We've got an integrator who wants a long-range cargo drone: takes off and lands vertically, then cruises on a wing. They'll set each one up for a single customer's site, usually a port or mine supplying outposts with no runway. The load is 9.1 kg, and the hold must take a 330 x 200 x 150 mm parcel and come off without tools. It should fly 350 km in still air at 30 m/s or better, with 4 minutes of hover on top. If any one motor quits in hover, it still has to come down under control. They fit their own mission computer, 90 x 54 x 28 mm, 12 V and 15 W, on two M4 screws 70 mm apart.

Ready to fly, with everything turning, it has to fit a shelter bay 5 m wide, 3.8 m long and 1.4 m high. For the van it must come apart with hand tools into pieces no longer than 2.7 m. Keep take-off mass under 85 kg. Design for 2.5 g in flight and 2 g on landing; normal touchdown is about 0.5 m/s. Expect rain, dust and sun, with surfaces at 75 °C when parked. Ground crew must be able to make it safe from either side without opening it.

We'd build about 40 a year. It's a mid-priced working machine: cost matters, but not more than getting the load home. We're a light fabrication shop. Nobody here lays up composites and we have no autoclave, and any tooling has to pay for itself at that volume.

---

**Working out the job**

I size for 76 kg at take-off, under the 85 kg limit. After 9.1 kg of cargo and about 7.5 kg of petrol, that allows an empty aircraft of about 59 kg. That gives 745 N to hold in hover, 1,864 N of lift at 2.5 g and 1,491 N on the skids at 2 g. Metal parts are to stay within 0.6 of yield; the front legs don't yet.

**Design decisions**

1. **Petrol for distance, batteries for hover.** Cruise at 33.5 m/s needs about 8 N·m at 4,700 rpm, or 3.9 kW. Flying 350 km takes 2.9 h, so 11.4 kWh. At the lift packs' 173 Wh/kg, an all-electric aircraft would need 66 kg of batteries. A bought 120 cc, 8 kW twin turns a pusher instead, rated 11 N·m. Two 12-cell, 17.5 Ah packs serve the lift motors, servos and electronics, and the engine's generator recharges them.

2. **Eight lift rotors in four stacked pairs.**
   - Four single rotors can't balance after one motor stops.
   - Eight separate 914 mm discs, four along each boom and clear of the 490 mm wing, need 4.15 m of length. The bay is 3.8 m.
   - Stacked pairs fit. Each rotor carries 93 N in hover at 4.8 N·m; its direct-drive motor is rated 5 and peaks at 8, or about 155 N.
   - With one motor out, the three other corners rebalance around the survivor, and no rotor needs more than 124 N, about 6.4 N·m.

3. **Two booms carry rotors and tail.** Rotor stations lie 2,010 mm apart and 675 mm each side of centre, clear of wing and pusher. The boom is 50 x 80 mm aluminium tube with a 0.8 mm wall. A pair at full thrust gives 310 N x 0.87 m = 270 N·m at the rear one of the two lead holes under the saddle. The bare tube would keep about 2,740 mm³ of section modulus there and see about 98 MPa, before the weight ahead relieves it, against a yield of 276. The hole's edge sees more, and is where cracks would start. A broken boom brings the aircraft down, so a 1 mm doubler is bonded over both holes. It gives back 23 mm² for the 16 that a hole cuts away, which makes about 3,750 mm³ and 72 MPa. A fatigue test has yet to prove it, and the plain tube at the front clamp, which sees 310 N x 0.95 m over 3,670 mm³, or 80 MPa.

4. **A strong wing without laminating.** A bought carbon box, 80 x 50 x 1.5 mm, runs through the centre wing. I estimate 526 N·m at the mounts; over 6,410 mm³ that is 82 MPa. Skins are 0.5 mm formed polycarbonate on rigid foam, because bare sheet that thin would buckle. Each outer wing slides onto two 7075 tubes. The main one, 31.85 mm outside and 28 mm inside, takes about 380 N·m over 1,277 mm³, or 300 MPa. That is right at my limit, so the estimated load must be worked out in full, and the bore reduced if it grows.

5. **Booms and outer wings have separate load paths.** Each boom hangs from a milled rib on two 14 mm pins, 147 mm apart, with an M8 screw in each. The wing joiners pass through that rib with clearance, so boom loads don't reach them. One stud and a crossing M5 screw retain each outer wing.

6. **Cargo and petrol at the balance point.** Both centre on y = 985 mm; the rotors' midpoint is 1,005. Delivering the load therefore barely shifts the trim. The cargo box hangs under the belly on four toggle latches that lie past centre, so load holds them shut. The batteries sit far forward to balance the engine.

7. **Legs that bend and skids that slide.** The rear pair carries 58% of the weight: 432 N a leg at 2 g. The lever from skid to outer bolt is 306 mm, giving 132 N·m. A 30 x 12 mm 7075 bar, less its bolt hole, sees 235 MPa, rising as the legs spread. The front legs are 10 mm thick and carry 313 N each: they see 246 MPa, rising to about 315, which is slightly over my limit of 302: the bar must become thicker, and its landing load be worked out anew. Polyethylene caps let the skids slide outward. There is no damper, which saves parts but makes landing speed matter.

8. **One servo for every surface.** At cruise, half the elevator needs about 687 Pa x 0.076 m² x 0.119 m x 0.3 = 1.9 N·m. The sealed servo gives 3 continuously and 5 at peak. Equal arms and a pushrod pass this on one to one. Surfaces turn on carbon tubes in plastic bushes, with 3 mm of end float because at 75 °C an aileron grows 2.7 mm and an elevator 2.4. A float of 2 mm would cover the 1.7 mm of 55 °C, but bind on an aircraft parked in the sun.

9. **Petrol kept from sparks.** A closed frame separates the 11-litre tank from the batteries. Ignition and generator electronics sit behind the firewall, and a shut-off valve passes fuel through it. Two belly vents air the tank's bay. A latching stop switch on each side cuts both the lift contactor and the engine.

10. **Wiring that joins with the structure.** Each lift motor has its own fuse and 6 mm² pair. Wing, boom and tail connectors mate blind as the modules slide home. The wing's dowels engage 7 mm before its plugs do.

**Making it**

- *Belly, hatch, skins, cargo box and lid:* vacuum formed, with 1.5° draft on the deep shells. The nose tip would lock in the belly's mould, so it is a separate printed piece.
- *Frames, most ribs, webs and longerons:* laser-cut birch plywood, which needs no tooling.
- *Highly loaded fittings:* milled 7075 or 6061 plate; joiners and spacers are sawn and ground tube, and the legs are bent flat bar.
- *Straps, tray, cargo rails and boom doublers:* laser-cut and bent 5052.
- *Fairings, servo bays and wing tips:* nylon powder printing. Saddle fairings and tips are split in two to fit the powder bed.
- *Controller covers:* injection moulded; eight per aircraft makes 320 a year to share the cost of a mould.
- *Fuel tank:* rotationally moulded HDPE.
- *Foam:* milled for the centre wing, poured into the closed outer wings, tail and control surfaces.
- *Bought:* engine, motors, rotors, controllers, servos, carbon tubes, batteries, connectors and latches.

**Assembly and service**

1. Bond the belly, beams, keelsons, frames, rails, longerons and side panels; the front frame and firewall get their units first.
2. Bolt on legs, skids, cargo rails and lid.
3. Fit tank, tray, the remaining electronics and the batteries; hang the engine on six rubber buffers.
4. Bolt down the centre wing with four M6 screws.
5. On each side, slide in the joiners, then add boom, outer wing, fin and lift rotors.
6. Fit tailplane, hatch and cargo box; weigh and balance.

The control surfaces' servos come out through their cover windows. Four latches release the hatch over the batteries and computer. Away from the exhaust, machine screws have lock nuts or dry nylon patches, since liquid threadlocker cracks polycarbonate and ABS.

**Check against the brief**

- *Cargo, 9.1 kg and the parcel:* the parcel fits; the load is to be tested. Each latch takes about 60 N at 2.5 g and is rated for 500, but the formed lid and box are unproven. The box is 225 mm wide inside between the latches' rivets, its narrowest place, 363 mm long between the end recesses and over 170 mm deep. It comes off by hand.
- *350 km:* to be tested. About 9 litres are usable after reserve. At an assumed 0.5 kg/kWh that gives roughly 410 km without the generator's load. At its full 500 W this falls to about 360, before losses; if the measured burn is higher, the tank must grow.
- *30 m/s:* to be tested; designed for 33.5.
- *4 minutes of hover:* to be tested. The flight controller lands while 2 minutes are left, so the packs must hold 6, which is 28 Ah at 280 A. Two of 14 Ah would hold that only when new. Two of 17.5 Ah hold 35 Ah and are replaced at 85% of it: 29.8 Ah is 6.4 minutes to empty, so 4.4 of hover. They cost 1.8 kg more.
- *One motor out:* thrust suffices on paper; yaw control and motor heating are to be tested. Peak current is 84 A on an 80 A slow fuse, so peaks must stay short, and be checked against the fuse's time curve.
- *Bay, 5 x 3.8 x 1.4 m:* met, at 4.29 m wide, 3.34 m long over the swept rotors and 1.20 m high with the elevators fully up.
- *Van, 2.7 m:* met. The longest module is a boom at 2.41 m, with rotors off. Hex keys and spanners undo it all.
- *Take-off mass under 85 kg:* to be weighed. The budget is 49.3 kg without fuel and payload, but doing without laminates may push that to about 56 kg.
- *2.5 g in flight:* to be load tested; the outer-wing joiner has the least margin.
- *2 g landing:* carried on paper without yielding, but the front legs miss my margin, at 315 MPa against 302; to be drop tested once they are thicker. I expect 2 g at 0.75 m/s and permanently bent front legs from 1.2 m/s.
- *75 °C and weather:* to be tested. The ailerons' 2.7 mm of growth and the elevators' 2.4 stay within their 3 mm of end float. The spars restrain the skins' growth, so buckling is the risk: parked, about 8 MPa against 12 for the weakest. Seals and drains are there for rain, the engine's filter and sealed bearings and servos for dust. The heat in the closed battery bay has still to be worked out against the packs' limit.
- *Mission computer:* met; its place and fused 12 V supply are provided, with 60 W for its 15 and the radio's 6. The integrator has yet to name the side along which the screws lie, so the tray has a pair of M4 nuts 70 mm apart for each.
- *Safe from either side:* met for lift motors and engine by the two switches once the propellers have stopped; while it runs, it is stopped by radio, and the flight controller stops it if the link drops on the ground. Not met for the control surfaces, which stay powered until the batteries are unplugged: the switches must also cut the servo regulators, by a circuit that can't do so in flight.
- *Mid-priced:* not costed, nor is the payback of the tooling; both must be worked out at 40 a year. The many bonded pieces cost labour in exchange for cheap tooling. No lay-up is needed: the carbon is bought.

**Open points**

The circuit by which the stop switches cut the servo regulators has still to be worked out, with proof that no single fault can make it do so in flight. The front legs must also become thicker, and their landing load be worked out anew. The model that follows has neither change, and can't be released without both.

design.py (build123d, millimetres) builds the pieces and their assembly, and ends with product, the parts list, where each made piece names the folder of its shop programs. Its other words: bodies: what moves as one, the first standing still; joins: how the copies of a body hold; joints: a tree, each at 0 in the pose drawn; loops: pins that close a linkage; cables: drawn only; order: each copy with the way it comes from, and how far; show: about six seconds of the product at work; carries: the load of its use; yearly: how many are made in a year; spec: the ratings, loads, sizes and flows of such a product; drives: what moves each axis; tools: tool points with their payload; balances: it walks, flies, swims or balances. Part 1 of 6:

FILE: design.py
"""Lift-plus-cruise cargo drone: eight lift rotors, a petrol pusher, twin booms and an inverted-U tail.

x runs along the span, y aft from the front rotor axes, z up from the floor.
"""

import math
from collections import defaultdict, namedtuple
from contextlib import contextmanager
from functools import cache

from build123d import *


# Sized for 76 kg at take-off, 2.5 g in flight and 2 g on landing, at 0.6 of yield.
# Without the sensor package it balances near y = 1000, over the middle of the rotors and some 90 ahead of the neutral point.
# Every machine screw that has no lock nut has a dry nylon locking patch; liquid threadlocker would crack the PC and ABS.
# The exhaust is too hot for nylon: its screws are plain, on wedge-lock washers.
# Paint and varnish are two-pack polyurethane, which bears petrol.

CUT, KEEP = Mode.SUBTRACT, Mode.INTERSECT
UP, DOWN, AFT, FORE, OUT, IN = (0, 0, 1), (0, 0, -1), (0, 1, 0), (0, -1, 0), (1, 0, 0), (-1, 0, 0)
BOTH = (1, -1)
Bore = namedtuple("Bore", "at along d depth tapped", defaults=(False,))
Panel = namedtuple("Panel", "span root tip sweep upper lower wall")  # upper, lower: height over the chord plane, as shares of the chord
Surface = namedtuple("Surface", "panel hinge tilt ends radii chords throw")  # ends, radii, chords: at its two ends, from the horn
Toggle = namedtuple("Toggle", "tail reach wide wire high base rivets")  # lever and bail from the pivot; lever's width; bail's wire and height; base's sheet and holes

# ---------------------------------------------------------------- general sizes
BOND, TRIM = 0.15, 0.1  # adhesive gap; what a formed end is trimmed short
SEAM = BOND / 2  # each skin ends half a glue line short of the parting
PITCH = {3: 0.5, 4: 0.7, 5: 0.8, 6: 1.0, 8: 1.25}
CLEAR = {3: 3.4, 4: 4.5, 5: 5.5, 6: 6.6}
PILOT = 2.4  # for ST2.9 screws in PA12
DRAFT = 1.5  # of the formed and moulded shells; the hull's sides have it too
LEAN = math.tan(math.radians(DRAFT))
RIB_T, WEB_T, FRAME_T, BULKHEAD_WALL = 4, 3, 6, 4
WASHER_D, WASHER_T = 12, 1.6  # M6
PRINT_WALL = 1.3

# ---------------------------------------------------------------- fuselage
BELLY_Z, SEAM_Z, HULL_TOP, HULL_HALF, HULL_R = 467, 626, 738, 200, 25
HULL_WALL, HATCH_WALL = 1.5, 1
SEAL_T, SEAL_W = 1, 4  # foam tape inside the hatch's rim, squeezed by a third
NOSE_END, NOSE_LIP, NOSE_WALL = 130, 20, 1.5  # the tip would lock in the belly's mould, so it is a piece of its own
HULL = [  # control rows: station, half width, bottom, top, corner radius
    (-20, 43, 517, 551, 11), (-20, 59, 480, 585, HULL_R), (35, 95, BELLY_Z, 633, HULL_R), (NOSE_END, 126, BELLY_Z, 665, HULL_R),
    (298, 181, BELLY_Z, 721, HULL_R), (467, HULL_HALF, BELLY_Z, HULL_TOP, HULL_R), (635, HULL_HALF, BELLY_Z, HULL_TOP, HULL_R)]
HATCH_END, HULL_END, SEAM_GAP = 772, 1271, 0.3
PANEL_T = 0.8  # aluminium, for it carries the fuel couplings
FRAME_Y = (766, 1193, HULL_END - FRAME_T / 2)
FRAME_TOP = (HULL_TOP, 712, 722)
LONGERON_START, LONGERON_W, LONGERON_T = 215, 14, 9
PITOT_Z, PITOT_D, PITOT_LENGTH = 526, 8, 290
# Toggle latches: shut, the bail's pin lies 0.8 under the lever's pivot, 8 degrees past centre, so that the load holds it shut; a sprung safety catch hooks over the lever's tail.
LATCH_CRANK, LATCH_PAST, LATCH_NOSE, LATCH_T, LATCH_PIN, RIVET_HOLE = 7, 0.8, 4, 1, 2.4, 3.1
LATCH_THROW, BAIL_THROW, CATCH_THROW = 110, 150, 22
HATCH_TOGGLE, KEEPER_RISE, KEEPER_RIVETS, KEEPER_T = Toggle(40, 22, 10, 2, 4.2, 1, (-16, -30)), 7, (8, 16), 1.5
LATCH_SITES = ((175, 139.9, 16.1, 0), (680, HULL_HALF, 0, 40))  # station, half width, turn of the side there, slant
SWITCH_AT, FILLER_AT, SWITCH_HOLE, SWITCH_DEPTH, BARB_HOLE = (150, 38), (40, 38), 16.2, 33, 10  # on the side panel; the filler is 220 ahead of the mufflers
VENT_AT = (-158, 900)  # in the belly, behind the left front leg
DRAIN_D, DRAINS = 6, [(0, 300), (0, 740), *[(s * 128, y) for s in BOTH for y in (790, 985, 1178, 1250)]]  # in each bay of the floor
BAY_VENTS, BAY_VENT_D = ((786, 0), (1248, 180)), 20  # station, turn: air is rammed in at the front of the tank's bay, and draws vapour out at its back
FRAME_LEAD_X, FRAME_LEAD_Z = (77, 103, 129), 650  # grommets in the front frame, to each side of a middle one

BEAM_L, BEAM_W, BEAM_T = 270, 24, 10
BEAM_Z = BELLY_Z + HULL_WALL
DECK_Z = BEAM_Z + BEAM_T
TRAY_BEAM_Y, LEG_Y, CARGO_Y = 325, (700, 1220), (830, 1140)
BEAM_INNER, BEAM_OUTER, POST_X = 85, 125, (-48, 0, 48)
BEAM_POCKETS = ((24, 30), (66.5, 19), (105, 22))  # middle, length
LEG_BEAM_L, KEELSON_H, KEELSON_X = 290, 36, BEAM_L / 2 + BOND + FRAME_T / 2
LEG_BEAMS = {"Leg beam": (32, BEAM_T), "Rear leg beam": (28, 15)}  # width, thickness

# Landing at 2 g, with the skids sliding out, the front legs see about 315 MPa at their bolts and the rear ones 270, the front beam 282 and the rear one 187.
# The skids stand on hard polyethylene caps, so that they do slide out. The bows have no damper: the autopilot lands at 0.5 m/s, 2 g is reached at 0.75, and the front ones bend for good from 1.2.
LEG_W, LEG_START, LEG_T = 30, 70, (10, 12)  # front and rear: the rear pair takes 58% of the weight
LEG_TOP = BEAM_Z - WASHER_T  # washers in the belly's holes take the bolts' squeeze
LEG_FLAT, LEG_BOW_R, LEG_BOW, LEG_SHANK, LEG_ANKLE_R, LEG_FOOT = 95, 220, 72, 152, 200, 74
LEG_BOLT_Z = (44, 62)
SKID_X = LEG_START + LEG_FLAT + LEG_BOW_R * math.sin(math.radians(LEG_BOW)) + LEG_SHANK * math.cos(math.radians(LEG_BOW)) + LEG_ANKLE_R * (1 - math.sin(math.radians(LEG_BOW)))
LEG_END_Z = LEG_TOP - LEG_BOW_R * (1 - math.cos(math.radians(LEG_BOW))) - LEG_SHANK * math.sin(math.radians(LEG_BOW)) - LEG_ANKLE_R * math.cos(math.radians(LEG_BOW)) - LEG_FOOT
SKID_D, SKID_Y, SKID_CAP_D, SKID_CAP_L = 22, (450, 1435), 32, 50
SKID_Z = SKID_CAP_D / 2
TEE_D, TEE_CHEEK, TEE_L, TEE_TOP, TEE_PLAY = 30, 5, 30, 56, 0.2

BOX_Y, BOX_W, BOX_L, BOX_R, BOX_BOTTOM, BOX_WALL = 985, 240, 392, 18, 227, 1.9
BOX_RECESS, BOX_EDGE = (100, 8), 7
BOX_GUSSET, BOX_GUSSET_Y = (10, 2, 24, 52), (62, 166)  # under the rim of each side: radius, height, and how far down it begins to run out, and ends
LID_TOP, LID_W, LID_L, LID_R, LID_DEPTH, LID_WALL, LID_EDGE = 407, 252, 404, 23, 19, 2.6, 5
BOX_SEAL_T, BOX_SEAL_SQUEEZE = 2, 0.6  # the latches draw the box's rim into it
BOX_TOP = LID_TOP - LID_WALL - BOX_SEAL_T + BOX_SEAL_SQUEEZE
BOX_LATCH_Y, BOX_LATCH_Z, BOX_FEET = 110, 379, (75, 160)
BOX_TOGGLE, BOX_KEEPER_T, BOX_KEEPER_X, BOX_KEEPER_W = Toggle(30, 22, 13, 2.5, 11.5, 2, (-14, -23)), 1.3, 113, 22  # 59 N each at 2.5 g, and 100 MPa in the keeper
RAIL_X, RAIL_L, RAIL_FLANGE, RAIL_T, RAIL_SCREWS, RAIL_HOLES = 107, 376, 36, 1, (97, 120), (7, 48, 26)
POST_D, POST_H, POST_STUD = 10, BELLY_Z - LID_TOP, 11

TRAY_Y, TRAY_W, TRAY_T, TRAY_LIP, TRAY_WINDOW_R = (116, 720), 208, 1.5, 14, 6
TRAY_TOP = DECK_Z + TRAY_T
BATTERY, BATTERY_Y, BATTERY_R, PAD_T, PAD_SQUEEZE = (78, 190, 163), 217, 4, 2, 0.6  # far forward for balance
STRAP_W, STRAP_T, STRAP_R, BATTERY_SCREW_X, BATTERY_STRAP_Y, STRAP_TAB = 20, 1, 1.5, 91, 80, (100, 14)
TANK, TANK_Y, TANK_R, TANK_WALL, TANK_GROOVE = (220, 380, 148), 985, 14, 2, 3  # 11 litres under the wing
TANK_PORTS = ((-50, 20), (50, 20), (0, 0), (-50, VENT_AT[1] - TANK_Y))  # overflow, level sender, feed, vent
DIP = 15  # a fitting's inner barb ends so far under the tank's top; the overflow's leaves 9% of the tank for expansion
HOSE_BARB, BARB_L = (3, 4.2, 4.8), 8  # bore, shank and crest, for hose of 4 x 6
CLUNK_D, CLUNK_L, CLUNK_Y = 9, 22, 130  # it passes its port, and its limp hose reaches both ends of the tank
LUG_T, LUG_REACH, BATTERY_PLUG = 3, 8, (60, 26)
UNITS = {  # width, length, height, and place on the tray
    "Main fuse": ((44, 76, 40), (-74, 395)), "Contactor": ((54, 54, 58), (-12, 395)), "Flight controller": ((45, 90, 32), (66, 510)),
    "Mission computer": ((90, 54, 28), (-40, 583)), "Radio": ((54, 36, 20), (60, 606)), "Bus bar block": ((50, 130, 30), (0, 664)),
    "Battery monitor": ((30, 60, 28), (35, 395))}
WALL_UNITS = {  # on the firewall
    "Engine controller": ((50, 64, 24), (100, 596)), "Generator rectifier": ((50, 60, 24), (-100, 596)), "Fuel pump": ((30, 64, 30), (-30, 600)), "Header tank": ((56, 90, 54), (40, 600))}
ENGINE_SIDE = ("Engine controller", "Generator rectifier")  # what sparks or runs hot is behind it, in the windows of the engine's plate; only fuel parts are on the tank's side
FIREWALL_LEAD_Z, VALVE_AT, VALVE_L, VALVE_STEM = 656, (-30, 702), 26, 13  # leads pass above their units; petrol has a shut-off valve of its own in the wall
FRAME_UNITS = {"Servo regulator": ((34, 44, 20), (70, 570)), "Servo fuse block": ((26, 36, 18), (118, 570))}  # one of each for each side, on the front frame
ALTIMETER, ALTIMETER_AT, ALTIMETER_EYE = (30, 44, 26), (72, 385), 22
SUPPLY_BOARD, SUPPLY_AT, SUPPLY_HOLES, BOARD_T, BOARD_R, SPACER_H = (110, 80), (-32, 495), (100, 70), 1.6, 2, 10 - TRAY_T
CLINCH_HOLE, SPACER_D = 5.4, 4.2  # for self-clinching M4 nuts and M3 standoffs
SUPPLY_PLUGS = {"battery": (-17, -33), "coil": (5, -33), "arming": (19, -32), "flight controller": (36, -34), "engine": (-26, 31), "computer": (0, 34), "radio": (28, 34)}
NODE_BOARD, NODE_HOLES, NODE_PLUGS = (22, 76), 68, {"bus": (-2, 0), "servo": (2, -21)}

# ---------------------------------------------------------------- wing
WING_Y, WING_Z, CHORD = 775, 725, 490
BOOM_X, BOOM_Z, BOOM_W, BOOM_H, BOOM_R = 675, 660, 50, 80, 18
BOOM_WALL = 0.8
SKIN = 0.5
CORE_DENSITY, WING_CORE_DENSITY = 24, 32  # g a litre: rigid foam, poured in a jig into the tail and the control surfaces, and into the outer wings
POUR_HOLES, WAY_D = ((22, 7), (45, 3)), 8  # behind the hinge in a surface's end ribs, to pour and to vent; the silicone cord that leaves a cable way in the tail
WING_RIB_RIM, POUR_RIM = 6.5, 8  # what its ribs' windows, and the mandrels in them, leave under an outer wing's skins
WING_WINDOWS, LANCE_Y = ((24, 123), (176, 269), (301, 385)), (179, 189)  # ahead of, between and behind the spars; the first begins so far behind the nose
CORE_Y, CORE_LINING = (4, 470), {1: 3.5, -1: 3}  # the centre wing has no ribs: its cores are milled from rigid foam of 150 kg/m3, and stop short of feather edges
CORE_HOLLOWS = ((12, 40, 2), (44, 120, 5), (209, 272, 4), (298, 366, 4), (370, 440, 4))  # from, to, steps; the leads run in the second
# The spars hold the skins back as they warm: that adds 5.2 MPa at 55 C to the 4 (centre) and 6 (outer wings) of flight at 2.5 g, and gives 8.1 parked in the sun at 75 C.
# On their cores the centre wing's upper skin buckles at 16 MPa, its lower one, which flight stretches, at 12, the outer wings' at 17 and the tail's at 12.
CENTRE = Panel(2 * BOOM_X - BOOM_W, CHORD, CHORD, 0, 0.084, 0.039, SKIN)
OUTER = CENTRE._replace(span=1375, tip=385, sweep=35)
EDGE_HALF = 1.4  # half of a trailing edge's thickness
FOIL_STEPS = 16
# The centre wing's carbon box takes 526 N m of bending at 80 MPa and 250 N m from each boom at 22 MPa, and twists by 1 degree under 260 N m.
BOX_SPAR_AT, BOX_SPAR, BOX_SPAR_WALL, BOX_SPAR_R, SPIGOT_L, SOCKET_L, BULKHEAD_T = (165, 10), (80, 50), 1.5, 5, 10, 255, 9
SPAR, SPAR_D, SPAR_BORE = (150, 10), 35, 32
REAR_SPAR, REAR_SPAR_D, REAR_SPAR_BORE = (285, 7), 18, 16
JOINER_PLAY, JOINER_L, JOINER_BORE, REAR_JOINER_L, REAR_JOINER_BORE = 0.15, 550, 28, 350, 13
COLLAR_WALL = 2  # a collar on each joiner sets its depth
OUTER_RIB_X = (230, 460, 671, 900, 1150, OUTER.span - RIB_T / 2)
INTERFACE_T, MOUNT_T, MOUNT_X = 5, 12, 170
WING_BOLT_Y, DOWEL_Y, DOWEL_D, DOWEL_L = (60, 355), 40, 8, 35  # the dowels guide the wing 7 before its plugs meet
WING_RAIL, WING_RAIL_TOP, DOCK_T, DOCK_PLUG, BOLT_HOLE = 14, 699, 2, (90, 92), 12
# Each dock plate is a channel that bears on rails or mounts over its whole width: 100 N on each plug bends it by 0.35, so the pair takes 0.7 of the contacts' 8 of wipe.
DOCK_CHANNEL, DOCK_EAR = (300, 50, 18), (24, 30)  # length, width, depth; width and front edge of the ears
DOCK_Y = (DOCK_PLUG[1] - DOCK_CHANNEL[1] / 2 + 2 * DOCK_T, DOCK_PLUG[1] + DOCK_CHANNEL[1] / 2 - 2 * DOCK_T)  # the flat between its bends
MOUNT_FEET = ((31, DOCK_Y[1], WING_RAIL_TOP + 2 * DOCK_T - WING_Z), (341, 369, WING_RAIL_TOP - WING_Z))  # from, to, sole
PLUG, PLUG_R, PLUG_DEPTH, PLUG_NOSE, PLUG_AT = (70, 28), 5, 12, 7, (80, 10)
SOCKET_DEPTH, POWER_NOSE, CONTACT_PITCH, SIGNAL_PINS = 22, 14, 11, 29  # two rows of four lift contacts; the signal pins lie at the ends
WING_PLUG, WING_PLUG_AT = (30, 16), (104, 10)  # bus and antenna of an outer wing
# A boom hangs on two pins, 2.1 kN each at most. An M8 screw at 14 kN draws saddle rib, spacer and end rib tight on each, so that the spacer's faces don't lift under 41 N m;
# should it come loose, the pin alone sees 220 MPa. The joiners run free through the saddle rib, and carry only the outer wing.
BOOM_PINS, BOOM_PIN_D, BOOM_PIN_PLAY, BOOM_PIN_HEAD, BOOM_PIN_THREAD = ((188, 10), (335, 5)), 14, 0.04, (22, 3), 19
BOOM_WASHER, JOINER_ROOM = (24, 8.4, 2), 1.5
OUTER_STUD, STUD_SEAT = (230, 10), (11, 13)  # it holds the outer wing on its joiners; its seat is an oversize slot, so that it takes none of their load
STUD_D, STUD_GROOVE, LOCK_RISE, LOCK_L = 10, (6, 5.2), 15, 30  # an M5 screw crosses its groove
TIP_ROWS = [(0, 0, 385, 1), (20, 3, 374, 0.96), (38, 11, 340, 0.85), (53, 26, 275, 0.66), (64, 50, 190, 0.42), (70, 88, 90, 0.14)]  # span, nose, chord, share of the height
TIP_SPLIT = 185
DOME_AT, DOME_D, DOME_T, DOME_SCREWS = (570, 213), 145, 1.5, (57, 27)
GNSS_D, GNSS_H, GNSS_Z = 60, 14, 14
BLADE_AT, BLADE_H, BLADE_STEM = (790, 250), 95, 12

# ---------------------------------------------------------------- booms and lift drives
STATION_Y, BOOM_Y = (0, 2010), (-85, 2245)
ROTOR_D, ROTOR_PITCH, ROTOR_LEAN, ROTOR_HUB = 914, 300, 5, (40, 24)
ROTOR_BLADE = [(14, 26, 0.62), (45, 38, 0.34), (90, 62, 0.16), (150, 74, 0.11), (230, 68, 0.09), (320, 53, 0.09), (400, 36, 0.09), (440, 24, 0.09), (ROTOR_D / 2, 10, 0.12)]  # radius, chord, thickness share
ROTOR_POSE = {("front", "upper"): -60, ("front", "lower"): 42, ("rear", "upper"): -30, ("rear", "lower"): 30}
CLAMP_Y, CLAMP_T, CLAMP_W, CLAMP_RISE, CLAMP_SCREW_X = 60, 8, 62, 58, 16
PLATE_T, PLATE_D, PLATE_L, PLATE_W = 4, 64, 134, 46
MOTOR_D, MOTOR_H, MOTOR_BASE_D, MOTOR_PCD, HUB_PCD, HUB_PILOT = 110, 44, 100, 40, 23, 10
ADAPTER_D, ADAPTER_WAIST, ADAPTER_H, ROTOR_PLATE_T = 38, 32, 18, 3
POD_HALF, POD_TOP, POD_WALL = 60, 10.5, PRINT_WALL
POD_ROWS = [(0, 108), (25, 106), (48, 98), (64, 89), (78, 80)]  # height from the boom's axis, half length
BOOM_NOSE = [(0, 50, 80, 18), (22, 50, 80, 21), (45, 48, 75, 22), (62, 40, 62, 19), (73, 27, 42, 13), (78, 10, 16, 4.5)]  # length, width, height, radius
ESC_Y, ESC, ESC_SCREW_Y, ESC_LEAD = (552, 1428), (42, 120, 24), 44, (120, 12)
ESC_PLUGS = {"Controller plug": ((34, 18), -1), "Motor plug": ((38, 18), 1)}  # housing, and the controller's end that takes it
ESC_PLUG_L, ESC_PLUG_NOSE, ESC_PLUG_Z, ESC_CONTACTS, ESC_BARB = 20, 10, 13, 10, 0.6  # the crimped contacts pass the grommets one by one, and then snap into the housing
ESC_COVER, ESC_COVER_WALL, ESC_COVER_FLOOR = (68, 305, 40), 1.2, 2
LEAD_HOLE, RIVET_NUT_HOLE = 20, 6
SADDLE_ENDS, SADDLE_SPLIT, SADDLE_SKIRT = (-72, 562), 248, 10
SADDLE_RIB_T, SADDLE_RIB_Y, SADDLE_RIB_Z = 8, (128, 368), (-19, 31)
SADDLE_LEAD_Y = (68, 92)
DOUBLER_L, DOUBLER_T, DOUBLER_GROOVE = 90, 1, 2.5  # bonded over these two holes; the groove is that of the grommets through it
BAND_Y, BAND_T, BAND_WALL, BAND_CHEEK, BAND_BOLT_Z = (185, 355), 20, 2.5, 6, -11  # the two bright clamps that hang each boom from its saddle
HAUNCH_START, HAUNCH_RISE = 30, 7  # inside the saddle fairing the ring thickens toward its fork: degrees up its corner, height over the boom
BOOM_TOP = BOOM_Z + BOOM_H / 2 - WING_Z  # from the chord plane

# ---------------------------------------------------------------- tail
FIN_Y, FIN_TOP, CORNER_R = 2455, 1116, 30
FIN = Panel(FIN_TOP - BOOM_Z, 365, 310, 115, 0.056, 0.056, SKIN)
TAILPLANE = Panel(2 * (BOOM_X - CORNER_R), FIN.tip, FIN.tip, 0, FIN.upper, FIN.lower, SKIN)
TAIL_Y, TAIL_Z, TAIL_HINGE, RUDDER_RAKE, RUDDER_Z = FIN_Y + FIN.sweep, FIN_TOP + CORNER_R, 190, 7.5, 906
TAIL_BOOM = [  # control rows: station, bottom, top, half width, corner radius
    (BOOM_Y[1], -BOOM_H / 2, BOOM_H / 2, BOOM_W / 2, BOOM_R), (2560, -40, 40, 25, 18), (2740, -26, 39, 27, 19), (2832, -4, 33, 5, 3.5)]
TAIL_TUBE_D, TAIL_TUBE_WALL, TAIL_TUBE_Z, TAIL_TUBE_Y, TAIL_BOLT_Y = 32, 1, -10, (2130, 2585), 2190
TAIL_SPAR_D, TAIL_SPAR_BORE, TAIL_SPAR_AHEAD, FIN_SPAR_FOOT = 20, 18, 140, 250
TAIL_RIB_X, FORMER_L, KNEE_Y, KNEE_LEAD = (160, 500), 20, 2520, (15.5, 20)
FIN_CAP_T, TAIL_STUD_Y, TAIL_PLUG_Y, TAIL_SCREW_Y, TAIL_SLIDE = 6, (82, 205), 108, 165, 9
BUS_PLUG_D, BUS_PLUG_Z, LAMP_Y, LAMP_STEM, LAMP_LEAD, LAMP_BED = 14, 23, 115, 8, 28, 0.2
FIN_SOCKET_D, FIN_SOCKET_RISE, FIN_SOCKET_FACE = 16, 12, TAIL_PLUG_Y + BUS_PLUG_D / 2  # it faces aft, so that the tailplane plugs in as it slides home

# ---------------------------------------------------------------- control surfaces
SURFACE_WALL, SURFACE_EDGE, SHROUD, WEB_AHEAD = SKIN, 1.4, 8, 21
END_GAP = 2
END_INSET = 0.5  # a surface's end ribs stand so far inside its skins, which leaves 3 of end float between the bushes, for an aileron that grows by 2.7 at 75 C
HINGE_D, HINGE_BORE, HINGE_PLAY = 10, 8, 0.04  # a fixed carbon tube, on which the surface turns in three bushes: at its ends and in its horn
BUSH_D, BUSH_SEAT, BUSH_L, BUSH_FLANGE = 12, 12.1, 7, (18, 1)
ARM, LINK, HORN_T, HORN_SLOT = 32, 68, 4, (4.6, -8, 32)
PIN_D, PIN_L = 4, 6  # shoulder screw
SERVO, SERVO_AXIS, SERVO_EAR_X, SERVO_EAR_T, SERVO_EARS = (37, 40.4, 20), 10.1, -17, 2.5, (49.5, 10)
BAY_AT, BAY, BAY_WALL, WINDOW, COVER_T, COVER_SCREWS = (3, -76), (104, 88), 2, (96, 80), 1.6, (41, 33)
NODE_X, NODE_SEAT = 28, 4
CARRIER, CARRIER_LUG, CARRIER_SCREW = (7, 61, 25), (76, 3), 34.5  # it comes out with its servo through the cover's window
AILERON_X, AILERON_Y, AILERON_Z = 1050, 340, 4.8
MIDDLE_HINGE_X, HINGE_ARM = OUTER_RIB_X[4], 16  # this rib reaches through the web, and carries the aileron's rod near the horn's bush
ELEVATOR_HALF = (TAILPLANE.span / 2 - 1.5 * RIB_T) / 2 - END_GAP
ELEVATOR_X = RIB_T / 2 + END_GAP + ELEVATOR_HALF
RUDDER_HALF = 182
AILERON = Surface(OUTER, Pos(AILERON_X, AILERON_Y, AILERON_Z), -2.7, (OUTER_RIB_X[2] + RIB_T / 2 + END_GAP - AILERON_X, OUTER.span - RIB_T - END_GAP - AILERON_X), (15, 10.5), (116, 80), 20)
ELEVATOR = Surface(TAILPLANE, Pos(ELEVATOR_X, TAIL_HINGE, 0), 0, (-ELEVATOR_HALF, ELEVATOR_HALF), (13.5, 13.5), (119, 119), 25)
RUDDER = ELEVATOR._replace(panel=FIN, ends=(-RUDDER_HALF, RUDDER_HALF),
                           hinge=Pos(RUDDER_Z - BOOM_Z, FIN.sweep + TAIL_HINGE - (FIN_TOP - RUDDER_Z) * math.tan(math.radians(RUDDER_RAKE)), 0) * Rot(0, 0, RUDDER_RAKE) * Rot(0, 180, 0))

# ---------------------------------------------------------------- engine module, from the back of its plate on the crankshaft
CRANK_Z, BUFFER_H, ENGINE_PLATE_T = 622, 20, 4
ENGINE_Y = HULL_END + BUFFER_H + ENGINE_PLATE_T
BUFFERS = [(s * x, z) for x, z in ((105, 60), (45, -95), (165, -50)) for s in BOTH]
ENGINE_BOLTS = [(a * 42, b * 42) for a in BOTH for b in BOTH]
CYLINDER_Y, PORT_X, PORT_Z, PORT_SCREW_Y, FLANGE_T, GASKET_T = 124, 88, -40, 22, 3, 1  # the gasket is 1.25 thick, and is drawn as its two screws squeeze it, by a fifth
INTAKE_Y, INTAKE_D, INTAKE_TOP, THROTTLE_Z, THROTTLE_THROW, FILTER_D, FILTER_H = 62, 36, 128, 113, 40, 58, 40
FILTER_NECK, FILTER_CLIP, FILTER_SCREW = (42, 7), (5, 0.6), (6, 14)  # the filter's rubber neck; its clip's band, and the housing of the clip's screw
HUB_Y, PUSHER_D, PUSHER_PITCH, PUSHER_HUB, PUSHER_PCD, PUSHER_PLATE = 262, 813, 460, (64, 34), 30, (52, 5)
PUSHER_BLADE = [(20, 44, 0.56), (70, 52, 0.36), (130, 60, 0.22), (200, 60, 0.16), (280, 51, 0.14), (350, 37, 0.14), (390, 24, 0.16), (PUSHER_D / 2, 12, 0.24)]
HEADER_D, HEADER_WALL, HEADER_R, HEADER_BEND, HEADER_DROP, HEADER_RUN = 22, 1, 36, 105, 34, 93
MUFFLER_D, MUFFLER_L, MUFFLER_Z, MUFFLER_END, MUFFLER_SCREWS = 102, 260, -57, 15, ((-24, 20), (24, 20), (-27, -24), (27, -24))
WEDGE_WASHER, EXHAUST_THREAD = (9, 5.4, 2), 12  # under each exhaust screw, which takes 10 of that thread
INLET_L, COUPLER_D, COUPLER_L, COUPLER_GAP, CLIP_W, CLIP_T = 30, 28, 50, 5, 10, 1  # a sleeve takes up the header's growth and its bending tolerance
SHIELD, SHIELD_FOLD = (240, 104, 0.8), 18  # on the fuselage behind each muffler
MUFFLER_X = PORT_X + HEADER_R * (1 - math.cos(math.radians(HEADER_BEND))) + (HEADER_RUN + HEADER_R) * math.sin(math.radians(HEADER_BEND))
INLET_Z = PORT_Z - HEADER_DROP - HEADER_R * math.sin(math.radians(HEADER_BEND)) - (HEADER_RUN + HEADER_R) * math.cos(math.radians(HEADER_BEND))
HEADER_TAIL = CYLINDER_Y - HEADER_R + ENGINE_PLATE_T - INLET_L - COUPLER_GAP

# ---------------------------------------------------------------- where the modules lie (right side)
WING_AT = Pos(0, WING_Y, WING_Z)
OUTER_AT = Pos(BOOM_X + BOOM_W / 2, WING_Y, WING_Z)
SADDLE_AT = Pos(BOOM_X, WING_Y, WING_Z)
BOOM_AT = Pos(BOOM_X, 0, BOOM_Z)
FIN_AT = Plane((BOOM_X, FIN_Y, BOOM_Z), x_dir=UP, z_dir=IN).location
TAILPLANE_AT = Pos(0, TAIL_Y, TAIL_Z)
CORNER_AT = Pos(BOOM_X, TAIL_Y, FIN_TOP)
ENGINE_AT = Pos(0, ENGINE_Y, CRANK_Z)
MUFFLER_AT = ENGINE_AT * Pos(MUFFLER_X, -ENGINE_PLATE_T, MUFFLER_Z)
MOTOR_SEAT = Pos(0, 0, CLAMP_RISE) * Rot(0, ROTOR_LEAN, 0)
ACROSS, CROSSWISE = Plane.YZ.location, Plane.XZ.location  # a flat piece stood up as a rib, or as a frame


# ================================================================ features
def slab(x, y, z, r=0, axis=Axis.Z):
    """A block between two x, two y and two z, with its edges along axis rounded."""
    box = Solid.make_box(*(abs(b - a) for a, b in (x, y, z)), Plane((min(x), min(y), min(z))))
    return box.fillet(r, box.edges().filter_by(axis)) if r else box


def about(size, middle=0):
    return middle - size / 2, middle + size / 2


def rod(at, along, d, length):
    return Solid.make_cylinder(d / 2, length, Plane(at, z_dir=along))


def spot(place, *point):
    return (place * Pos(*point)).position


def heading(place, direction):
    return spot(place, *direction) - place.position


def facing(at, direction):
    return Plane(at, z_dir=direction).location


def circle_of(pcd, count):
    return [(pcd / 2 * math.cos(a), pcd / 2 * math.sin(a)) for a in (math.radians(360 * (k + 0.5) / count) for k in range(count))]


def corners(x, y):
    return [(a * x, b * y) for a in BOTH for b in BOTH]


def drill(bores):
    """Drills the piece that is being built. A tapped hole's pilot runs three pitches deeper than its thread."""
    add([rod(b.at, b.along, b.d, b.depth) for b in bores], mode=CUT)
    if pilots := [rod(b.at, b.along, b.d - PITCH[b.d], b.depth + 3 * PITCH[b.d]) for b in bores if b.tapped]:
        add(pilots, mode=CUT)


def turned(*profile):
    """A section (radius, z) to revolve about Z."""
    return Face(Wire.make_polygon([(r, 0, z) for r, z in profile]))


def rounded(points, radius, which=None):
    wire = Wire.make_polygon(points)
    chosen = [Vector(points[k]) for k in which or range(len(points))]
    face = Face(wire)
    return face.fillet_2d(radius, [v for v in face.vertices() if any((Vector(v) - p).length < 1e-6 for p in chosen)]).outer_wire()


def other_hand(part):
    with BuildPart() as twin:
        add(part.mirror(Plane.YZ))
    return twin.part


def flat(sketch, thickness):
    """A piece cut from sheet, with its middle on z = 0."""
    with BuildPart() as piece:
        extrude(sketch, amount=thickness / 2, both=True)
    return piece.part


# ================================================================ lofted bodies
def flowing(sections):
    """A loft without ripples. Each section is (corners, radii); every third lies on the body, and the two between steer it."""
    def strips(corners, radii):
        corners, arcs = [Vector(p) for p in corners], []
        for k, (corner, r) in enumerate(zip(corners, radii)):
            a, b = ((corners[n % len(corners)] - corner).normalized() for n in (k - 1, k + 1))
            half = math.radians(a.get_angle(b)) / 2
            arcs.append(([corner + a * r / math.tan(half), corner, corner + b * r / math.tan(half)], [1, math.sin(half), 1]))
        flats = [([before[0][2], arc[0][0]], [1, 1]) for before, arc in zip(arcs[-1:] + arcs, arcs)]
        return flats + [arc for arc, r in zip(arcs, radii) if r]
    rows = [strips(*section) for section in sections]
    skin = [Face.make_bezier_surface(*map(list, zip(*strip))) for k in range(0, len(rows) - 1, 3) for strip in zip(*rows[k:k + 4])]
    ends = [Face(Wire([Edge.make_bezier(*points, weights=weights) for points, weights in row])) for row in (rows[0], rows[-1])]
    return Solid(Shell(skin + ends))


@cache
def hull(inset=0, lean=LEAN):
    """The fuselage's body, or the room inside it. Its sides lean out toward the seam: by +lean below it, by -lean above."""
    sections = []
    for k, (y, half, bottom, top, r) in enumerate(HULL):
        less = inset * (0, 1, 1.05, 1.05, 1.03, 1, 1)[k]  # more where the skin slopes
        half, bottom, top, y = half - less, bottom + min(less, inset), top - less, y + inset * (k < 2)
        low, high = half + lean * (bottom - SEAM_Z), half + lean * (top - SEAM_Z)
        sections.append(([(low, y, bottom), (high, y, top), (-high, y, top), (-low, y, bottom)], [r - inset] * 4))
    bow = flowing(sections)
    return bow.fuse(Solid.extrude(Face(rounded(sections[-1][0], HULL_R - inset)), (0, HULL_END + 60 - HULL[-1][0], 0)))


def foil_point(t, nose, chord, high, inset):
    """A point of a four-digit NACA half section at t = root of the chord's share, set in from the outer face."""
    z = 10 * high * (0.2969 * t - 0.126 * t**2 - 0.3516 * t**4 + 0.2843 * t**6 - 0.1036 * t**8) + EDGE_HALF * t**2
    dz = 10 * high * (0.2969 - 0.252 * t - 1.4064 * t**3 + 1.7058 * t**5 - 0.8288 * t**7) + 2 * EDGE_HALF * t
    dy = 2 * t * chord
    short = 0.9 * inset * t**15 / (2 * chord)  # an inner face ends ahead of the trailing edge
    return nose + t**2 * chord + inset * dz / math.hypot(dy, dz) - short * dy, z - inset * dy / math.hypot(dy, dz) - short * dz


def cut_at(panel, x, side):
    """Nose, chord and height of the panel's upper (side 1) or lower half at x."""
    chord = panel.root + (panel.tip - panel.root) * x / panel.span
    return panel.sweep * x / panel.span, chord, chord * (panel.upper if side > 0 else panel.lower)


def foil(x, cut, side, inset=0):
    """One half of a section, from nose to trailing edge."""
    def point(t):
        y, z = foil_point(t, *cut, inset)
        return Vector(x, y, side * z)
    steps = [k / FOIL_STEPS for k in range(FOIL_STEPS + 1)]
    slopes = [Vector(0, 0, (point(1e-4) - point(0)).Z * 1e4), (point(1) - point(1 - 1e-4)) * 1e4]
    return Edge.make_spline([point(t) for t in steps], slopes, parameters=steps, scale=False)


def path(*points):
    return [Edge.make_line(a, b) for a, b in zip(points, points[1:]) if (Vector(a) - Vector(b)).length > 1e-6]


def whole_section(x, upper, lower, inset=0):
    top, bottom = foil(x, upper, 1, inset), foil(x, lower, -1, inset)
    return Wire([top, *path(top @ 1, bottom @ 1), bottom])


def envelope(panel, inset, x0, x1):
    """The room between a panel's skins."""
    return Solid.make_loft([whole_section(x, cut_at(panel, x, 1), cut_at(panel, x, -1), inset) for x in (x0, x1)], ruled=True)


def skirted(edges, drop):
    """Closes half a section with a drafted skirt that ends drop beyond the parting."""
    nose, tail = edges[0] @ 0, edges[-1] @ 1
    way = math.copysign(drop, -tail.Z)
    return Wire([*edges, *path(tail, (tail.X, tail.Y + drop / 12, way), (nose.X, nose.Y - drop / 12, way), nose)])


def skin_face(panel, side, x, inset):
    """A section of a skin's inner or outer face; outside, the sheet breaks the trailing corner."""
    edge = foil(x, cut_at(panel, x, side), side, inset)
    return [edge] if inset else [edge.trim(0, 0.998), *path(edge @ 0.998, (x, (edge @ 1).Y, 0.4 * (edge @ 1).Z))]


def half_body(panel, side, inset, x0, x1, drop=0):
    return Solid.make_loft([skirted(skin_face(panel, side, x, inset), drop) for x in (x0, x1)], ruled=True)


def wall_between(outer, inner):
    """The section of a skin, with a land on the parting at each end."""
    a, b = outer[-1] @ 1, inner[-1] @ 1
    return Face(Wire([*outer, *path(a, (a.X, a.Y, 0), (b.X, b.Y, 0), b), *inner, *path(inner[0] @ 0, outer[0] @ 0)]))


def skin_sections(panel, side, x0, x1):
    return [wall_between(skin_face(panel, side, x, 0), skin_face(panel, side, x, panel.wall)) for x in (x0, x1)]


def skin_z(panel, x, y, side, inset=0):
    nose, chord, high = cut_at(panel, x, side)
    return side * (foil_point(math.sqrt((y - nose) / chord), nose, chord, high, 0)[1] - inset)


def on_skin(panel, x, y, side, reach=1):
    """A place on the outer face, with z pointing out of it; its slope is taken over reach to either side."""
    front, rear = (Vector(x, y + d, skin_z(panel, x, y + d, side)) for d in (-reach, reach))
    return Plane((front + rear) / 2, x_dir=(side, 0, 0), z_dir=Vector(side, 0, 0).cross(rear - front)).location


def rib_outline(panel, station, start, end, gap=BOND):
    """What a rib in the YZ plane of station may fill from y = start to end, laid flat in XY."""
    sides = []
    for side in BOTH:
        points = []
        for k in range(1, FOIL_STEPS + 1):
            ends = [foil_point(k / FOIL_STEPS, *cut_at(panel, x, side), panel.wall + gap) for x in (0, panel.span)]
            a, b = (spot(station.inverse(), x, y, side * z) for x, (y, z) in zip((0, panel.span), ends))
            points.append(a + (b - a) * (a.X / (a.X - b.X)))
        sides.append(Edge.make_spline([(p.Y, p.Z) for p in points], parameters=list(range(len(points)))))
    outline = Face(Wire([*sides, *path(sides[0] @ 0, sides[1] @ 0), *path(sides[0] @ 1, sides[1] @ 1)]))
    return (outline & Face(Wire.make_polygon([(start, -99), (end, -99), (end, 99), (start, 99)]))).faces()[0]


def rib_window(panel, x, y0, y1, rim, r=5):
    """A lightening window that leaves a rim under both skins."""
    return Face(rounded([(y, skin_z(panel, x, y, side, rim)) for y, side in ((y0, -1), (y1, -1), (y1, 1), (y0, 1))], r))


def surface_at(surface, x):
    """Nose radius and chord of a control surface at x from its horn."""
    share = (x - surface.ends[0]) / (surface.ends[1] - surface.ends[0])
    return [a + (b - a) * share for a, b in (surface.radii, surface.chords)]


def surface_edges(surface, x, inset):
    """Upper half of a control surface's section: a round nose about the hinge and a flat flank."""
    r, chord = surface_at(surface, x)
    flank = math.asin(r / math.hypot(chord, SURFACE_EDGE)) - math.atan2(SURFACE_EDGE, chord)
    r -= inset
    crown = (x, r * math.sin(flank), r * math.cos(flank))
    end = chord - (inset or SURFACE_WALL)
    tail = (x, end, crown[2] - (end - crown[1]) * math.tan(flank))
    corner = [] if inset else [(x, chord, 0.4 * SURFACE_EDGE)]  # the sheet breaks the trailing corner
    return [Edge.make_three_point_arc((x, -r, 0), (x, -0.6 * r, 0.8 * r), crown), *path(crown, tail, *corner)]


@cache
def tail_boom(inset=0, drop=0, past=0):
    """Half of the tapering boom under a fin, in the fin's frame. Its top, bottom and tip have draft."""
    sections = []
    for (y, bottom, top, half, r), shift, rake in zip(TAIL_BOOM, (-past, 0, 0, -0.9 * inset), (0, 0, 0, 4 * LEAN)):
        less = inset * (0.7 if rake else 1)  # at the tip, setting it back makes up the rest
        low, high, half = bottom + less, top - less, half - less
        outline = [(low - LEAN * drop, -drop), (low + LEAN * half, half), (high - LEAN * half, half), (high + LEAN * drop, -drop)]
        sections.append(([(x, y + shift - FIN_Y - rake * z, z) for x, z in outline], (0, r - less, r - less, 0)))
    body = flowing(sections)
    return body if inset else body.chamfer(0.6 * SKIN, None, [edge for edge in body.faces().sort_by(Axis.Y)[-1].edges() if edge.center().Z > 1])


def blade(rows, pitch, most, blunt):
    """A propeller blade along +X that pulls toward +Z as it turns right-handed about Z."""
    wires = []
    for r, chord, share in rows:
        angle = min(math.degrees(math.atan2(pitch, 2 * math.pi * r)), most * min(1, r / 90))
        t, place = chord * share, Pos(r, 0, 0) * Rot(angle, 0, 0)
        back = Edge.make_bezier(*(spot(place, 0, chord * u, z - 0.2 * t) for u, z in ((0.45, 0), (0.45, 0.75 * t), (0.05, 1.2 * t), (-0.55, blunt))))
        face = Edge.make_bezier(*(spot(place, 0, chord * u, z - 0.2 * t) for u, z in ((0.45, 0), (0.45, -0.4 * t), (0.05, -0.3 * t), (-0.55, -blunt))))
        wires.append(Wire([back, *path(back @ 1, face @ 1), face]))
    return Solid.make_loft(wires)


# ================================================================ fuselage
WIDE = about(4 * HULL_HALF)


def latch_at(site, lean):
    """A frame on the right side at the seam: z out of the wall, y up along the latch."""
    y, half, turn, slant = site
    return Pos(half, y, SEAM_Z) * Rot(0, 0, -turn) * Rot(0, lean, 0) * Rot(slant, 0, 0) * ACROSS


def hatch_latch_at(site):
    """The lever's pivot stands over the origin."""
    return latch_at(site, DRAFT) * Pos(0, KEEPER_RISE - HATCH_TOGGLE.reach, 0)


def keeper_at(site):
    """On the hatch, with the face of its hook against the bail."""
    wall = latch_at(site, -DRAFT)
    bar = spot(wall.inverse() * hatch_latch_at(site), 0, HATCH_TOGGLE.reach, HATCH_TOGGLE.high)
    return wall * Pos(bar.X, bar.Y - HATCH_TOGGLE.wire / 2, 0)


def through_side(place, y, d):
    """A hole through the hull's wall on each side."""
    at, along = spot(place, 0, y, 2), heading(place, DOWN)
    return [Bore((s * at.X, at.Y, at.Z), (s * along.X, along.Y, along.Z), d, 6) for s in BOTH]


BELLY_BORES = [
    *[Bore((s * x, y, BELLY_Z), UP, WASHER_D + 0.5, 4) for y in LEG_Y for x in (BEAM_INNER, BEAM_OUTER) for s in BOTH],
    *[Bore((*at, BELLY_Z - 1), UP, DRAIN_D, 5) for at in DRAINS],
    *[Bore((s * BEAM_INNER, y, BELLY_Z), UP, CLEAR[6], 4) for y in CARGO_Y for s in BOTH],
    *[Bore((x, y, BELLY_Z), UP, CLEAR[5], 4) for y in CARGO_Y for x in POST_X],
    *[Bore((0, y, BELLY_Z), UP, BAY_VENT_D, 4) for y, _ in BAY_VENTS],
    Bore((*ALTIMETER_AT, BELLY_Z - 1), UP, ALTIMETER_EYE, 5), Bore((*VENT_AT, BELLY_Z), UP, BARB_HOLE, 4),
    *[b for site in LATCH_SITES for y in HATCH_TOGGLE.rivets for b in through_side(hatch_latch_at(site), y, RIVET_HOLE)]]
HATCH_BORES = [b for site in LATCH_SITES for y in KEEPER_RIVETS for b in through_side(keeper_at(site), y, RIVET_HOLE)]


def make_belly():
    with BuildPart() as belly:
        add(hull() & slab(WIDE, (NOSE_END + SEAM_GAP, HULL_END), (0, SEAM_Z)))
        add(hull(HULL_WALL), mode=CUT)
        drill(BELLY_BORES)
    return belly.part


def make_hatch():
    with BuildPart() as hatch:
        add(hull(0, -LEAN) & slab(WIDE, (0, HATCH_END), (SEAM_Z + 2 * TRIM, 2 * SEAM_Z)))
        add(hull(HATCH_WALL, -LEAN), mode=CUT)
        drill(HATCH_BORES)
    return hatch.part


def make_hatch_seal():
    """It runs along both longerons and over the front frame."""
    low, end = SEAM_Z + LONGERON_T / 2 - SEAL_W, FRAME_Y[0] + SEAL_W / 2
    with BuildPart() as seal:
        add(hull(HATCH_WALL, -LEAN) & slab(WIDE, (LONGERON_START, end), (low, 2 * SEAM_Z)))
        add([hull(HATCH_WALL + SEAL_T, -LEAN), slab(WIDE, (0, end - SEAL_W), (low + SEAL_W, 2 * SEAM_Z))], mode=CUT)
    return seal.part


def make_nose():
    lip_end, below = NOSE_END + NOSE_LIP, (0, SEAM_Z - SEAM_GAP)
    with BuildPart() as nose:
        add(hull() & slab(WIDE, (-99, NOSE_END), below))
        add(hull(HULL_WALL + BOND) & slab(WIDE, (NOSE_END - 4, lip_end), (0, SEAM_Z - 2)))  # lip inside the belly
        add(hull(NOSE_WALL) & slab(WIDE, (0, NOSE_END - 12), (0, 2 * SEAM_Z)), mode=CUT)
        add(hull(HULL_WALL + BOND + NOSE_WALL) & slab(WIDE, (NOSE_END - 14, lip_end + 1), (0, 2 * SEAM_Z)), mode=CUT)
        add([slab(about(4, x), (NOSE_END, lip_end - 2), (BEAM_Z + 1, DECK_Z)) for x in (-75, 75)])  # ledges under the tray
        drill([Bore((0, HULL[0][0] - 1, PITOT_Z), AFT, PITOT_D + 0.2, 30)])
    return nose.part


def make_side_panel():
    start, end = HATCH_END + SEAM_GAP - WING_Y, HULL_END - WING_Y
    with BuildSketch() as panel:
        with BuildLine():
            seat = Spline([(y - 0.6 * (k < 3) - start, WING_Z - SEAM_Z - z) for k in range(2, FOIL_STEPS + 1) for y, z in [foil_point(k / FOIL_STEPS, *cut_at(CENTRE, 0, -1), -0.8)]])
            Polyline(seat @ 1, (end - start, (seat @ 1).Y), (end - start, 0), (0, 0), (0, (seat @ 0).Y + 4), seat @ 0)
        make_face()
        with Locations(SWITCH_AT):
            Circle(SWITCH_HOLE / 2, mode=CUT)
        with Locations(FILLER_AT):
            Circle(BARB_HOLE / 2 + 0.1, mode=CUT)
    return flat(panel.sketch, PANEL_T)


def frame_sketch(top):
    """The hull's inner section up to top, with notches for the longerons and holes for the wing rails."""
    inset = HULL_WALL + BOND
    half, low, high = HULL_HALF - inset, BELLY_Z + inset, min(top, HULL_TOP - inset)
    side = [(half - LEAN * (SEAM_Z - low), low), (half, SEAM_Z), (half - LEAN * (high - SEAM_Z), high)]
    with BuildSketch() as frame:
        Polygon(*side, *[(-x, z) for x, z in side[::-1]], align=None)
        fillet(frame.vertices().group_by(Axis.Y)[0], HULL_R - inset)
        fillet(frame.vertices().group_by(Axis.Y)[-1], HULL_R - inset if top == HULL_TOP else 3)
        with Locations([(s * half, SEAM_Z) for s in BOTH]):
            Rectangle(2 * (LONGERON_W + 0.3), LONGERON_T + 0.2, mode=CUT)
        with Locations([(s * MOUNT_X, WING_RAIL_TOP - WING_RAIL / 2) for s in BOTH]):
            Rectangle(WING_RAIL + 0.2, WING_RAIL + 0.2, mode=CUT)
    return frame.sketch


def keelson_notches():
    return [patch(about(FRAME_T + 0.4, s * KEELSON_X), about(2 * (KEELSON_H + BOND), BEAM_Z), 0) for s in BOTH]


def lug_points(size):
    return [(0, s * (size[1] / 2 + LUG_REACH)) for s in BOTH]


FRAME_LEADS = [(x, FRAME_LEAD_Z) for x in (0, *[s * x for s in BOTH for x in FRAME_LEAD_X])]


def make_front_frame():
    """A closed wall between the tank's bay and the batteries'; the leads are sealed into its grommets."""
    with BuildSketch() as frame:
        add(frame_sketch(FRAME_TOP[0]))
        add(keelson_notches(), mode=CUT)
        with Locations(FRAME_LEADS):
            Circle(LEAD_HOLE / 2, mode=CUT)
        with Locations([(s * x, z + v) for size, (x, z) in FRAME_UNITS.values() for s in BOTH for _, v in lug_points(size)]):
            Circle(CLEAR[4] / 2, mode=CUT)
    return flat(frame.sketch, BULKHEAD_WALL)

def make_rear_frame():
    with BuildSketch() as frame:
        add(frame_sketch(FRAME_TOP[1]))
        with BuildSketch(mode=CUT) as window:
            with Locations((0, (BELLY_Z + WING_RAIL_TOP) / 2 + 2)):
                Rectangle(300, 170)
            fillet(window.vertices().group_by(Axis.Y)[0], 70)
            fillet(window.vertices().group_by(Axis.Y)[-1], 40)
        add(keelson_notches(), mode=CUT)
    return flat(frame.sketch, FRAME_T)


FIREWALL_LEADS = [(WALL_UNITS[name][1][0], FIREWALL_LEAD_Z) for name in ENGINE_SIDE]


def make_firewall():
    with BuildSketch() as wall:
        add(frame_sketch(FRAME_TOP[2]))
        with Locations([(x, CRANK_Z + z) for x, z in BUFFERS]):
            Circle(CLEAR[6] / 2, mode=CUT)
        with Locations([(x + u, z + v) for size, (x, z) in WALL_UNITS.values() for u, v in lug_points(size)]):
            Circle(CLEAR[4] / 2, mode=CUT)
        with Locations(FIREWALL_LEADS):
            Circle(LEAD_HOLE / 2, mode=CUT)
        with Locations(VALVE_AT):
            Circle(BARB_HOLE / 2 + 0.1, mode=CUT)
    return flat(wall.sketch, FRAME_T)


def make_longeron():
    """It joins belly and side panel, and stands above the seam as the hatch's rim."""
    inset = HULL_WALL + BOND + LEAN * LONGERON_T / 2
    level = Plane.XY.offset(SEAM_Z)
    waterline = Pos(0, 0, -SEAM_Z) * (hull(inset) & Face.make_rect(4000, 4000, level)).faces()[0]
    with BuildSketch() as strip:
        add(waterline)
        add(Pos(-LONGERON_W, 0) * waterline, mode=CUT)
        with Locations((0, LONGERON_START)):
            Rectangle(2 * HULL_HALF, HULL_END - LONGERON_START, align=Align.MIN, mode=KEEP)
    return flat(strip.sketch, LONGERON_T)


BEAM_BORES = [Bore((x, 0, BEAM_T), DOWN, d, BEAM_T, True) for d, row in ((6, (-BEAM_OUTER, -BEAM_INNER, BEAM_INNER, BEAM_OUTER)), (5, POST_X)) for x in row]


def beam_sketch():
    with BuildSketch() as beam:
        RectangleRounded(BEAM_L, BEAM_W, 5)
        for x, length in BEAM_POCKETS:
            with Locations((x, 0), (-x, 0)):
                RectangleRounded(length, BEAM_W - 10, 5, mode=CUT)
    return beam.sketch


def make_cross_beam():
    with BuildPart() as beam:
        extrude(beam_sketch(), amount=BEAM_T)
        drill(BEAM_BORES)
    return beam.part


def leg_beam_bores(name):
    """The front beam also takes the tray's screws."""
    thick, tray = LEG_BEAMS[name][1], POST_X[::2] if name == "Leg beam" else ()
    return [Bore((x, 0, thick), DOWN, d, thick, True) for d, row in ((6, (-BEAM_OUTER, -BEAM_INNER, BEAM_INNER, BEAM_OUTER)), (5, tray)) for x in row]


def leg_beam_sketch(name):
    """It carries the whole bending moment of a pair of legs, so it has no pockets."""
    half = LEG_BEAMS[name][0] / 2
    side = [(BEAM_INNER + 10, half), (LEG_BEAM_L / 2, half - 6)]
    edge = [*[(-x, y) for x, y in side[::-1]], *side]
    with BuildSketch() as beam:
        Polygon(*[(x, -y) for x, y in edge], *edge[::-1], align=None)
        fillet(beam.vertices().group_by(Axis.X)[0] + beam.vertices().group_by(Axis.X)[-1], 3)
    return beam.sketch


def make_leg_beam(name):
    with BuildPart() as beam:
        extrude(leg_beam_sketch(name), amount=LEG_BEAMS[name][1])
        drill(leg_beam_bores(name))
    return beam.part


def make_keelson():
    """It stands on the leg beams and under the frames, and takes the landing load past the thin floor."""
    with BuildSketch() as keelson:
        add(patch((LEG_Y[0] - 30, HULL_END - FRAME_T - BOND), (BOND, KEELSON_H + BOND), 0))
        for y, (width, thick) in zip(LEG_Y, LEG_BEAMS.values()):
            with Locations((y, 0)):
                Rectangle(width - 8, 2 * thick, mode=CUT)
    return flat(keelson.sketch, FRAME_T)


WING_RAIL_Y = (FRAME_Y[0] - BULKHEAD_WALL / 2 - WING_Y, HULL_END - WING_Y)
WING_RAIL_BORES = [*[Bore((0, y, 0), DOWN, 6, WING_RAIL, True) for y in WING_BOLT_Y], Bore((0, DOWEL_Y, 0), DOWN, DOWEL_D - 0.02, WING_RAIL)]
WING_RAIL_HOLES = [Bore((WING_RAIL / 2, y, -WING_RAIL / 2), IN, 9, WING_RAIL) for start, count in ((84, 20), (378, 3), (436, 4)) for y in range(start, start + 13 * count, 13)]  # to lighten it


def make_wing_rail():
    with BuildPart() as rail:
        add(slab(about(WING_RAIL), WING_RAIL_Y, (-WING_RAIL, 0)))
        drill(WING_RAIL_BORES + WING_RAIL_HOLES)
    return rail.part


def plug_window(size=PLUG, play=0.2):
    return RectangleRounded(size[0] + play, size[1] + play, PLUG_R + play / 2, mode=CUT)


DOCK_LINE = [(DOCK_PLUG[1] + s * (DOCK_CHANNEL[1] - DOCK_T) / 2, z) for s, z in ((-1, DOCK_T / 2 - DOCK_CHANNEL[2]), (-1, 0), (1, 0), (1, DOCK_T / 2 - DOCK_CHANNEL[2]))]


def dock_outline():
    end = MOUNT_X + 10
    side = [(end, DOCK_Y[1]), (end, DOCK_EAR[1]), (end - DOCK_EAR[0], DOCK_EAR[1]), (end - DOCK_EAR[0], DOCK_Y[0])]
    return Face(rounded([*[(-x, y) for x, y in side], *side[::-1]], 4))


def dock_holes():
    return [patch(about(84), about(PLUG[1], DOCK_PLUG[1]), 10), *[hole for s in BOTH for hole in (
        patch(about(PLUG[0] + 0.2, s * DOCK_PLUG[0]), about(PLUG[1] + 0.2, DOCK_PLUG[1]), PLUG_R + 0.1),
        disc((s * MOUNT_X, WING_BOLT_Y[0]), CLEAR[6]), disc((s * MOUNT_X, DOWEL_Y), DOWEL_D + 0.3))]]


def make_dock_plate():
    """One on the wing rails and one, turned over, under the wing: they carry the blind-mate connectors."""
    with BuildPart() as plate:
        extrude(dock_outline(), amount=DOCK_T / 2, both=True)
        extrude(Rot(0, 0, 90) * bent_section(DOCK_LINE, DOCK_T, DOCK_T), amount=DOCK_CHANNEL[0] / 2, both=True)
        extrude(dock_holes(), amount=DOCK_T, both=True, mode=CUT)
    return plate.part


# ---------------------------------------------------------------- landing gear
def leg_bores(thick):
    return [*[Bore((x - LEG_START, 0, thick / 2), DOWN, CLEAR[6], thick) for x in (BEAM_INNER, BEAM_OUTER)],
            *[Bore((SKID_X - LEG_START + thick / 2, 0, z - LEG_TOP + thick / 2), IN, CLEAR[5], thick) for z in LEG_BOLT_Z]]


def make_leg(thick):
    with BuildPart() as leg:
        with BuildLine(Plane.XZ) as bow:
            top = Line((0, 0), (LEG_FLAT, 0))
            knee = JernArc(top @ 1, top % 1, LEG_BOW_R, -LEG_BOW)
            shank = Line(knee @ 1, knee @ 1 + (knee % 1) * LEG_SHANK)
            ankle = JernArc(shank @ 1, shank % 1, LEG_ANKLE_R, LEG_BOW - 90)
            Line(ankle @ 1, ankle @ 1 + (ankle % 1) * (LEG_FOOT - thick / 2))
        with BuildSketch(Plane.YZ):
            Rectangle(LEG_W, thick)
        sweep(path=bow.line)
        drill(leg_bores(thick))
    return leg.part


def tee_bores(thick):
    return [Bore((thick / 2 + TEE_CHEEK, z - SKID_Z, 0), IN, CLEAR[5], thick + 2 * TEE_CHEEK) for z in LEG_BOLT_Z]


def tee_sketch(thick):
    with BuildSketch() as tee:
        Circle(TEE_D / 2)
        Rectangle(thick + 2 * TEE_CHEEK, TEE_TOP, align=(Align.CENTER, Align.MIN))
        fillet([v for v in tee.vertices() if 0 < v.Y < TEE_D / 2], 6)
        with Locations((0, LEG_END_Z - SKID_Z - 4.5)):
            RectangleRounded(thick + TEE_PLAY, TEE_TOP, 4.5, align=(Align.CENTER, Align.MIN), mode=CUT)
        Circle(SKID_D / 2 + 0.05, mode=CUT)
    return tee.sketch


def make_skid_tee(thick):
    with BuildPart() as tee:
        extrude(tee_sketch(thick), amount=TEE_L / 2, both=True)
        drill(tee_bores(thick))
    return tee.part


# ---------------------------------------------------------------- cargo box
def box_gusset(inset, top):
    r, high, knee, end = BOX_GUSSET
    rows = ((BOX_TOP - top, high), (knee, high), (end, -0.3))
    return Solid.make_loft([Wire.make_circle(r - inset, Plane((BOX_W / 2 + out - r - LEAN * down, 0, BOX_TOP - down))) for down, out in rows], ruled=True)


def box_body(inset, top):
    """The box hangs down from its rim, with a sunk panel in each end."""
    less = inset + LEAN * (BOX_TOP - top)
    half, end = BOX_RECESS[0] / 2 + 0.41 * less, BOX_L / 2 - less
    with BuildPart() as body:
        with BuildSketch(Plane((0, 0, top), x_dir=OUT, z_dir=DOWN)) as plan:
            RectangleRounded(BOX_W - 2 * less, 2 * end, BOX_R - less)
            with Locations([Rot(0, 0, turn) * Pos(0, end - BOX_RECESS[1]) for turn in (0, 180)]):
                Polygon((-half, 0), (half, 0), (half + 20, 20), (-half - 20, 20), align=None, mode=CUT)
            fillet([v for v in plan.vertices() if abs(v.X) < half + 1], 2 + less)
            fillet([v for v in plan.vertices() if half + 4 < abs(v.X) < half + 12], 14 - less)
        extrude(amount=top - BOX_BOTTOM - inset, taper=DRAFT)
        fillet(body.faces().sort_by(Axis.Z)[0].edges(), BOX_EDGE - inset)
        gusset = box_gusset(inset, top)
        add([Rot(0, 0, turn) * Pos(0, s * y, 0) * gusset for turn in (0, 180) for s in BOTH for y in BOX_GUSSET_Y])
    return body.part


BOX_LATCH_AT = Pos(BOX_W / 2 - LEAN * (BOX_TOP - BOX_LATCH_Z), 0, BOX_LATCH_Z) * Rot(0, DRAFT, 0) * ACROSS
BOX_BORES = [b for y in about(2 * BOX_LATCH_Y) for v in BOX_TOGGLE.rivets for b in through_side(Pos(0, y, 0) * BOX_LATCH_AT, v, RIVET_HOLE)]
BOX_KEEPER_RIVETS = [(BOX_KEEPER_X, y) for y in about(BOX_KEEPER_W / 2)]
LID_SCREWS = [*[(x, y - BOX_Y) for y in CARGO_Y for x in POST_X], *corners(*RAIL_SCREWS)]
LID_BORES = [*[Bore((x, y, 0), DOWN, CLEAR[5], 5) for x, y in LID_SCREWS], *[Bore((s * x, y + v, 0), DOWN, RIVET_HOLE, 5) for s, y in corners(1, BOX_LATCH_Y) for x, v in BOX_KEEPER_RIVETS]]


def make_cargo_box():
    with BuildPart() as box:
        add(box_body(0, BOX_TOP))
        add(box_body(BOX_WALL, BOX_TOP + 1), mode=CUT)
        drill(BOX_BORES)
    return box.part
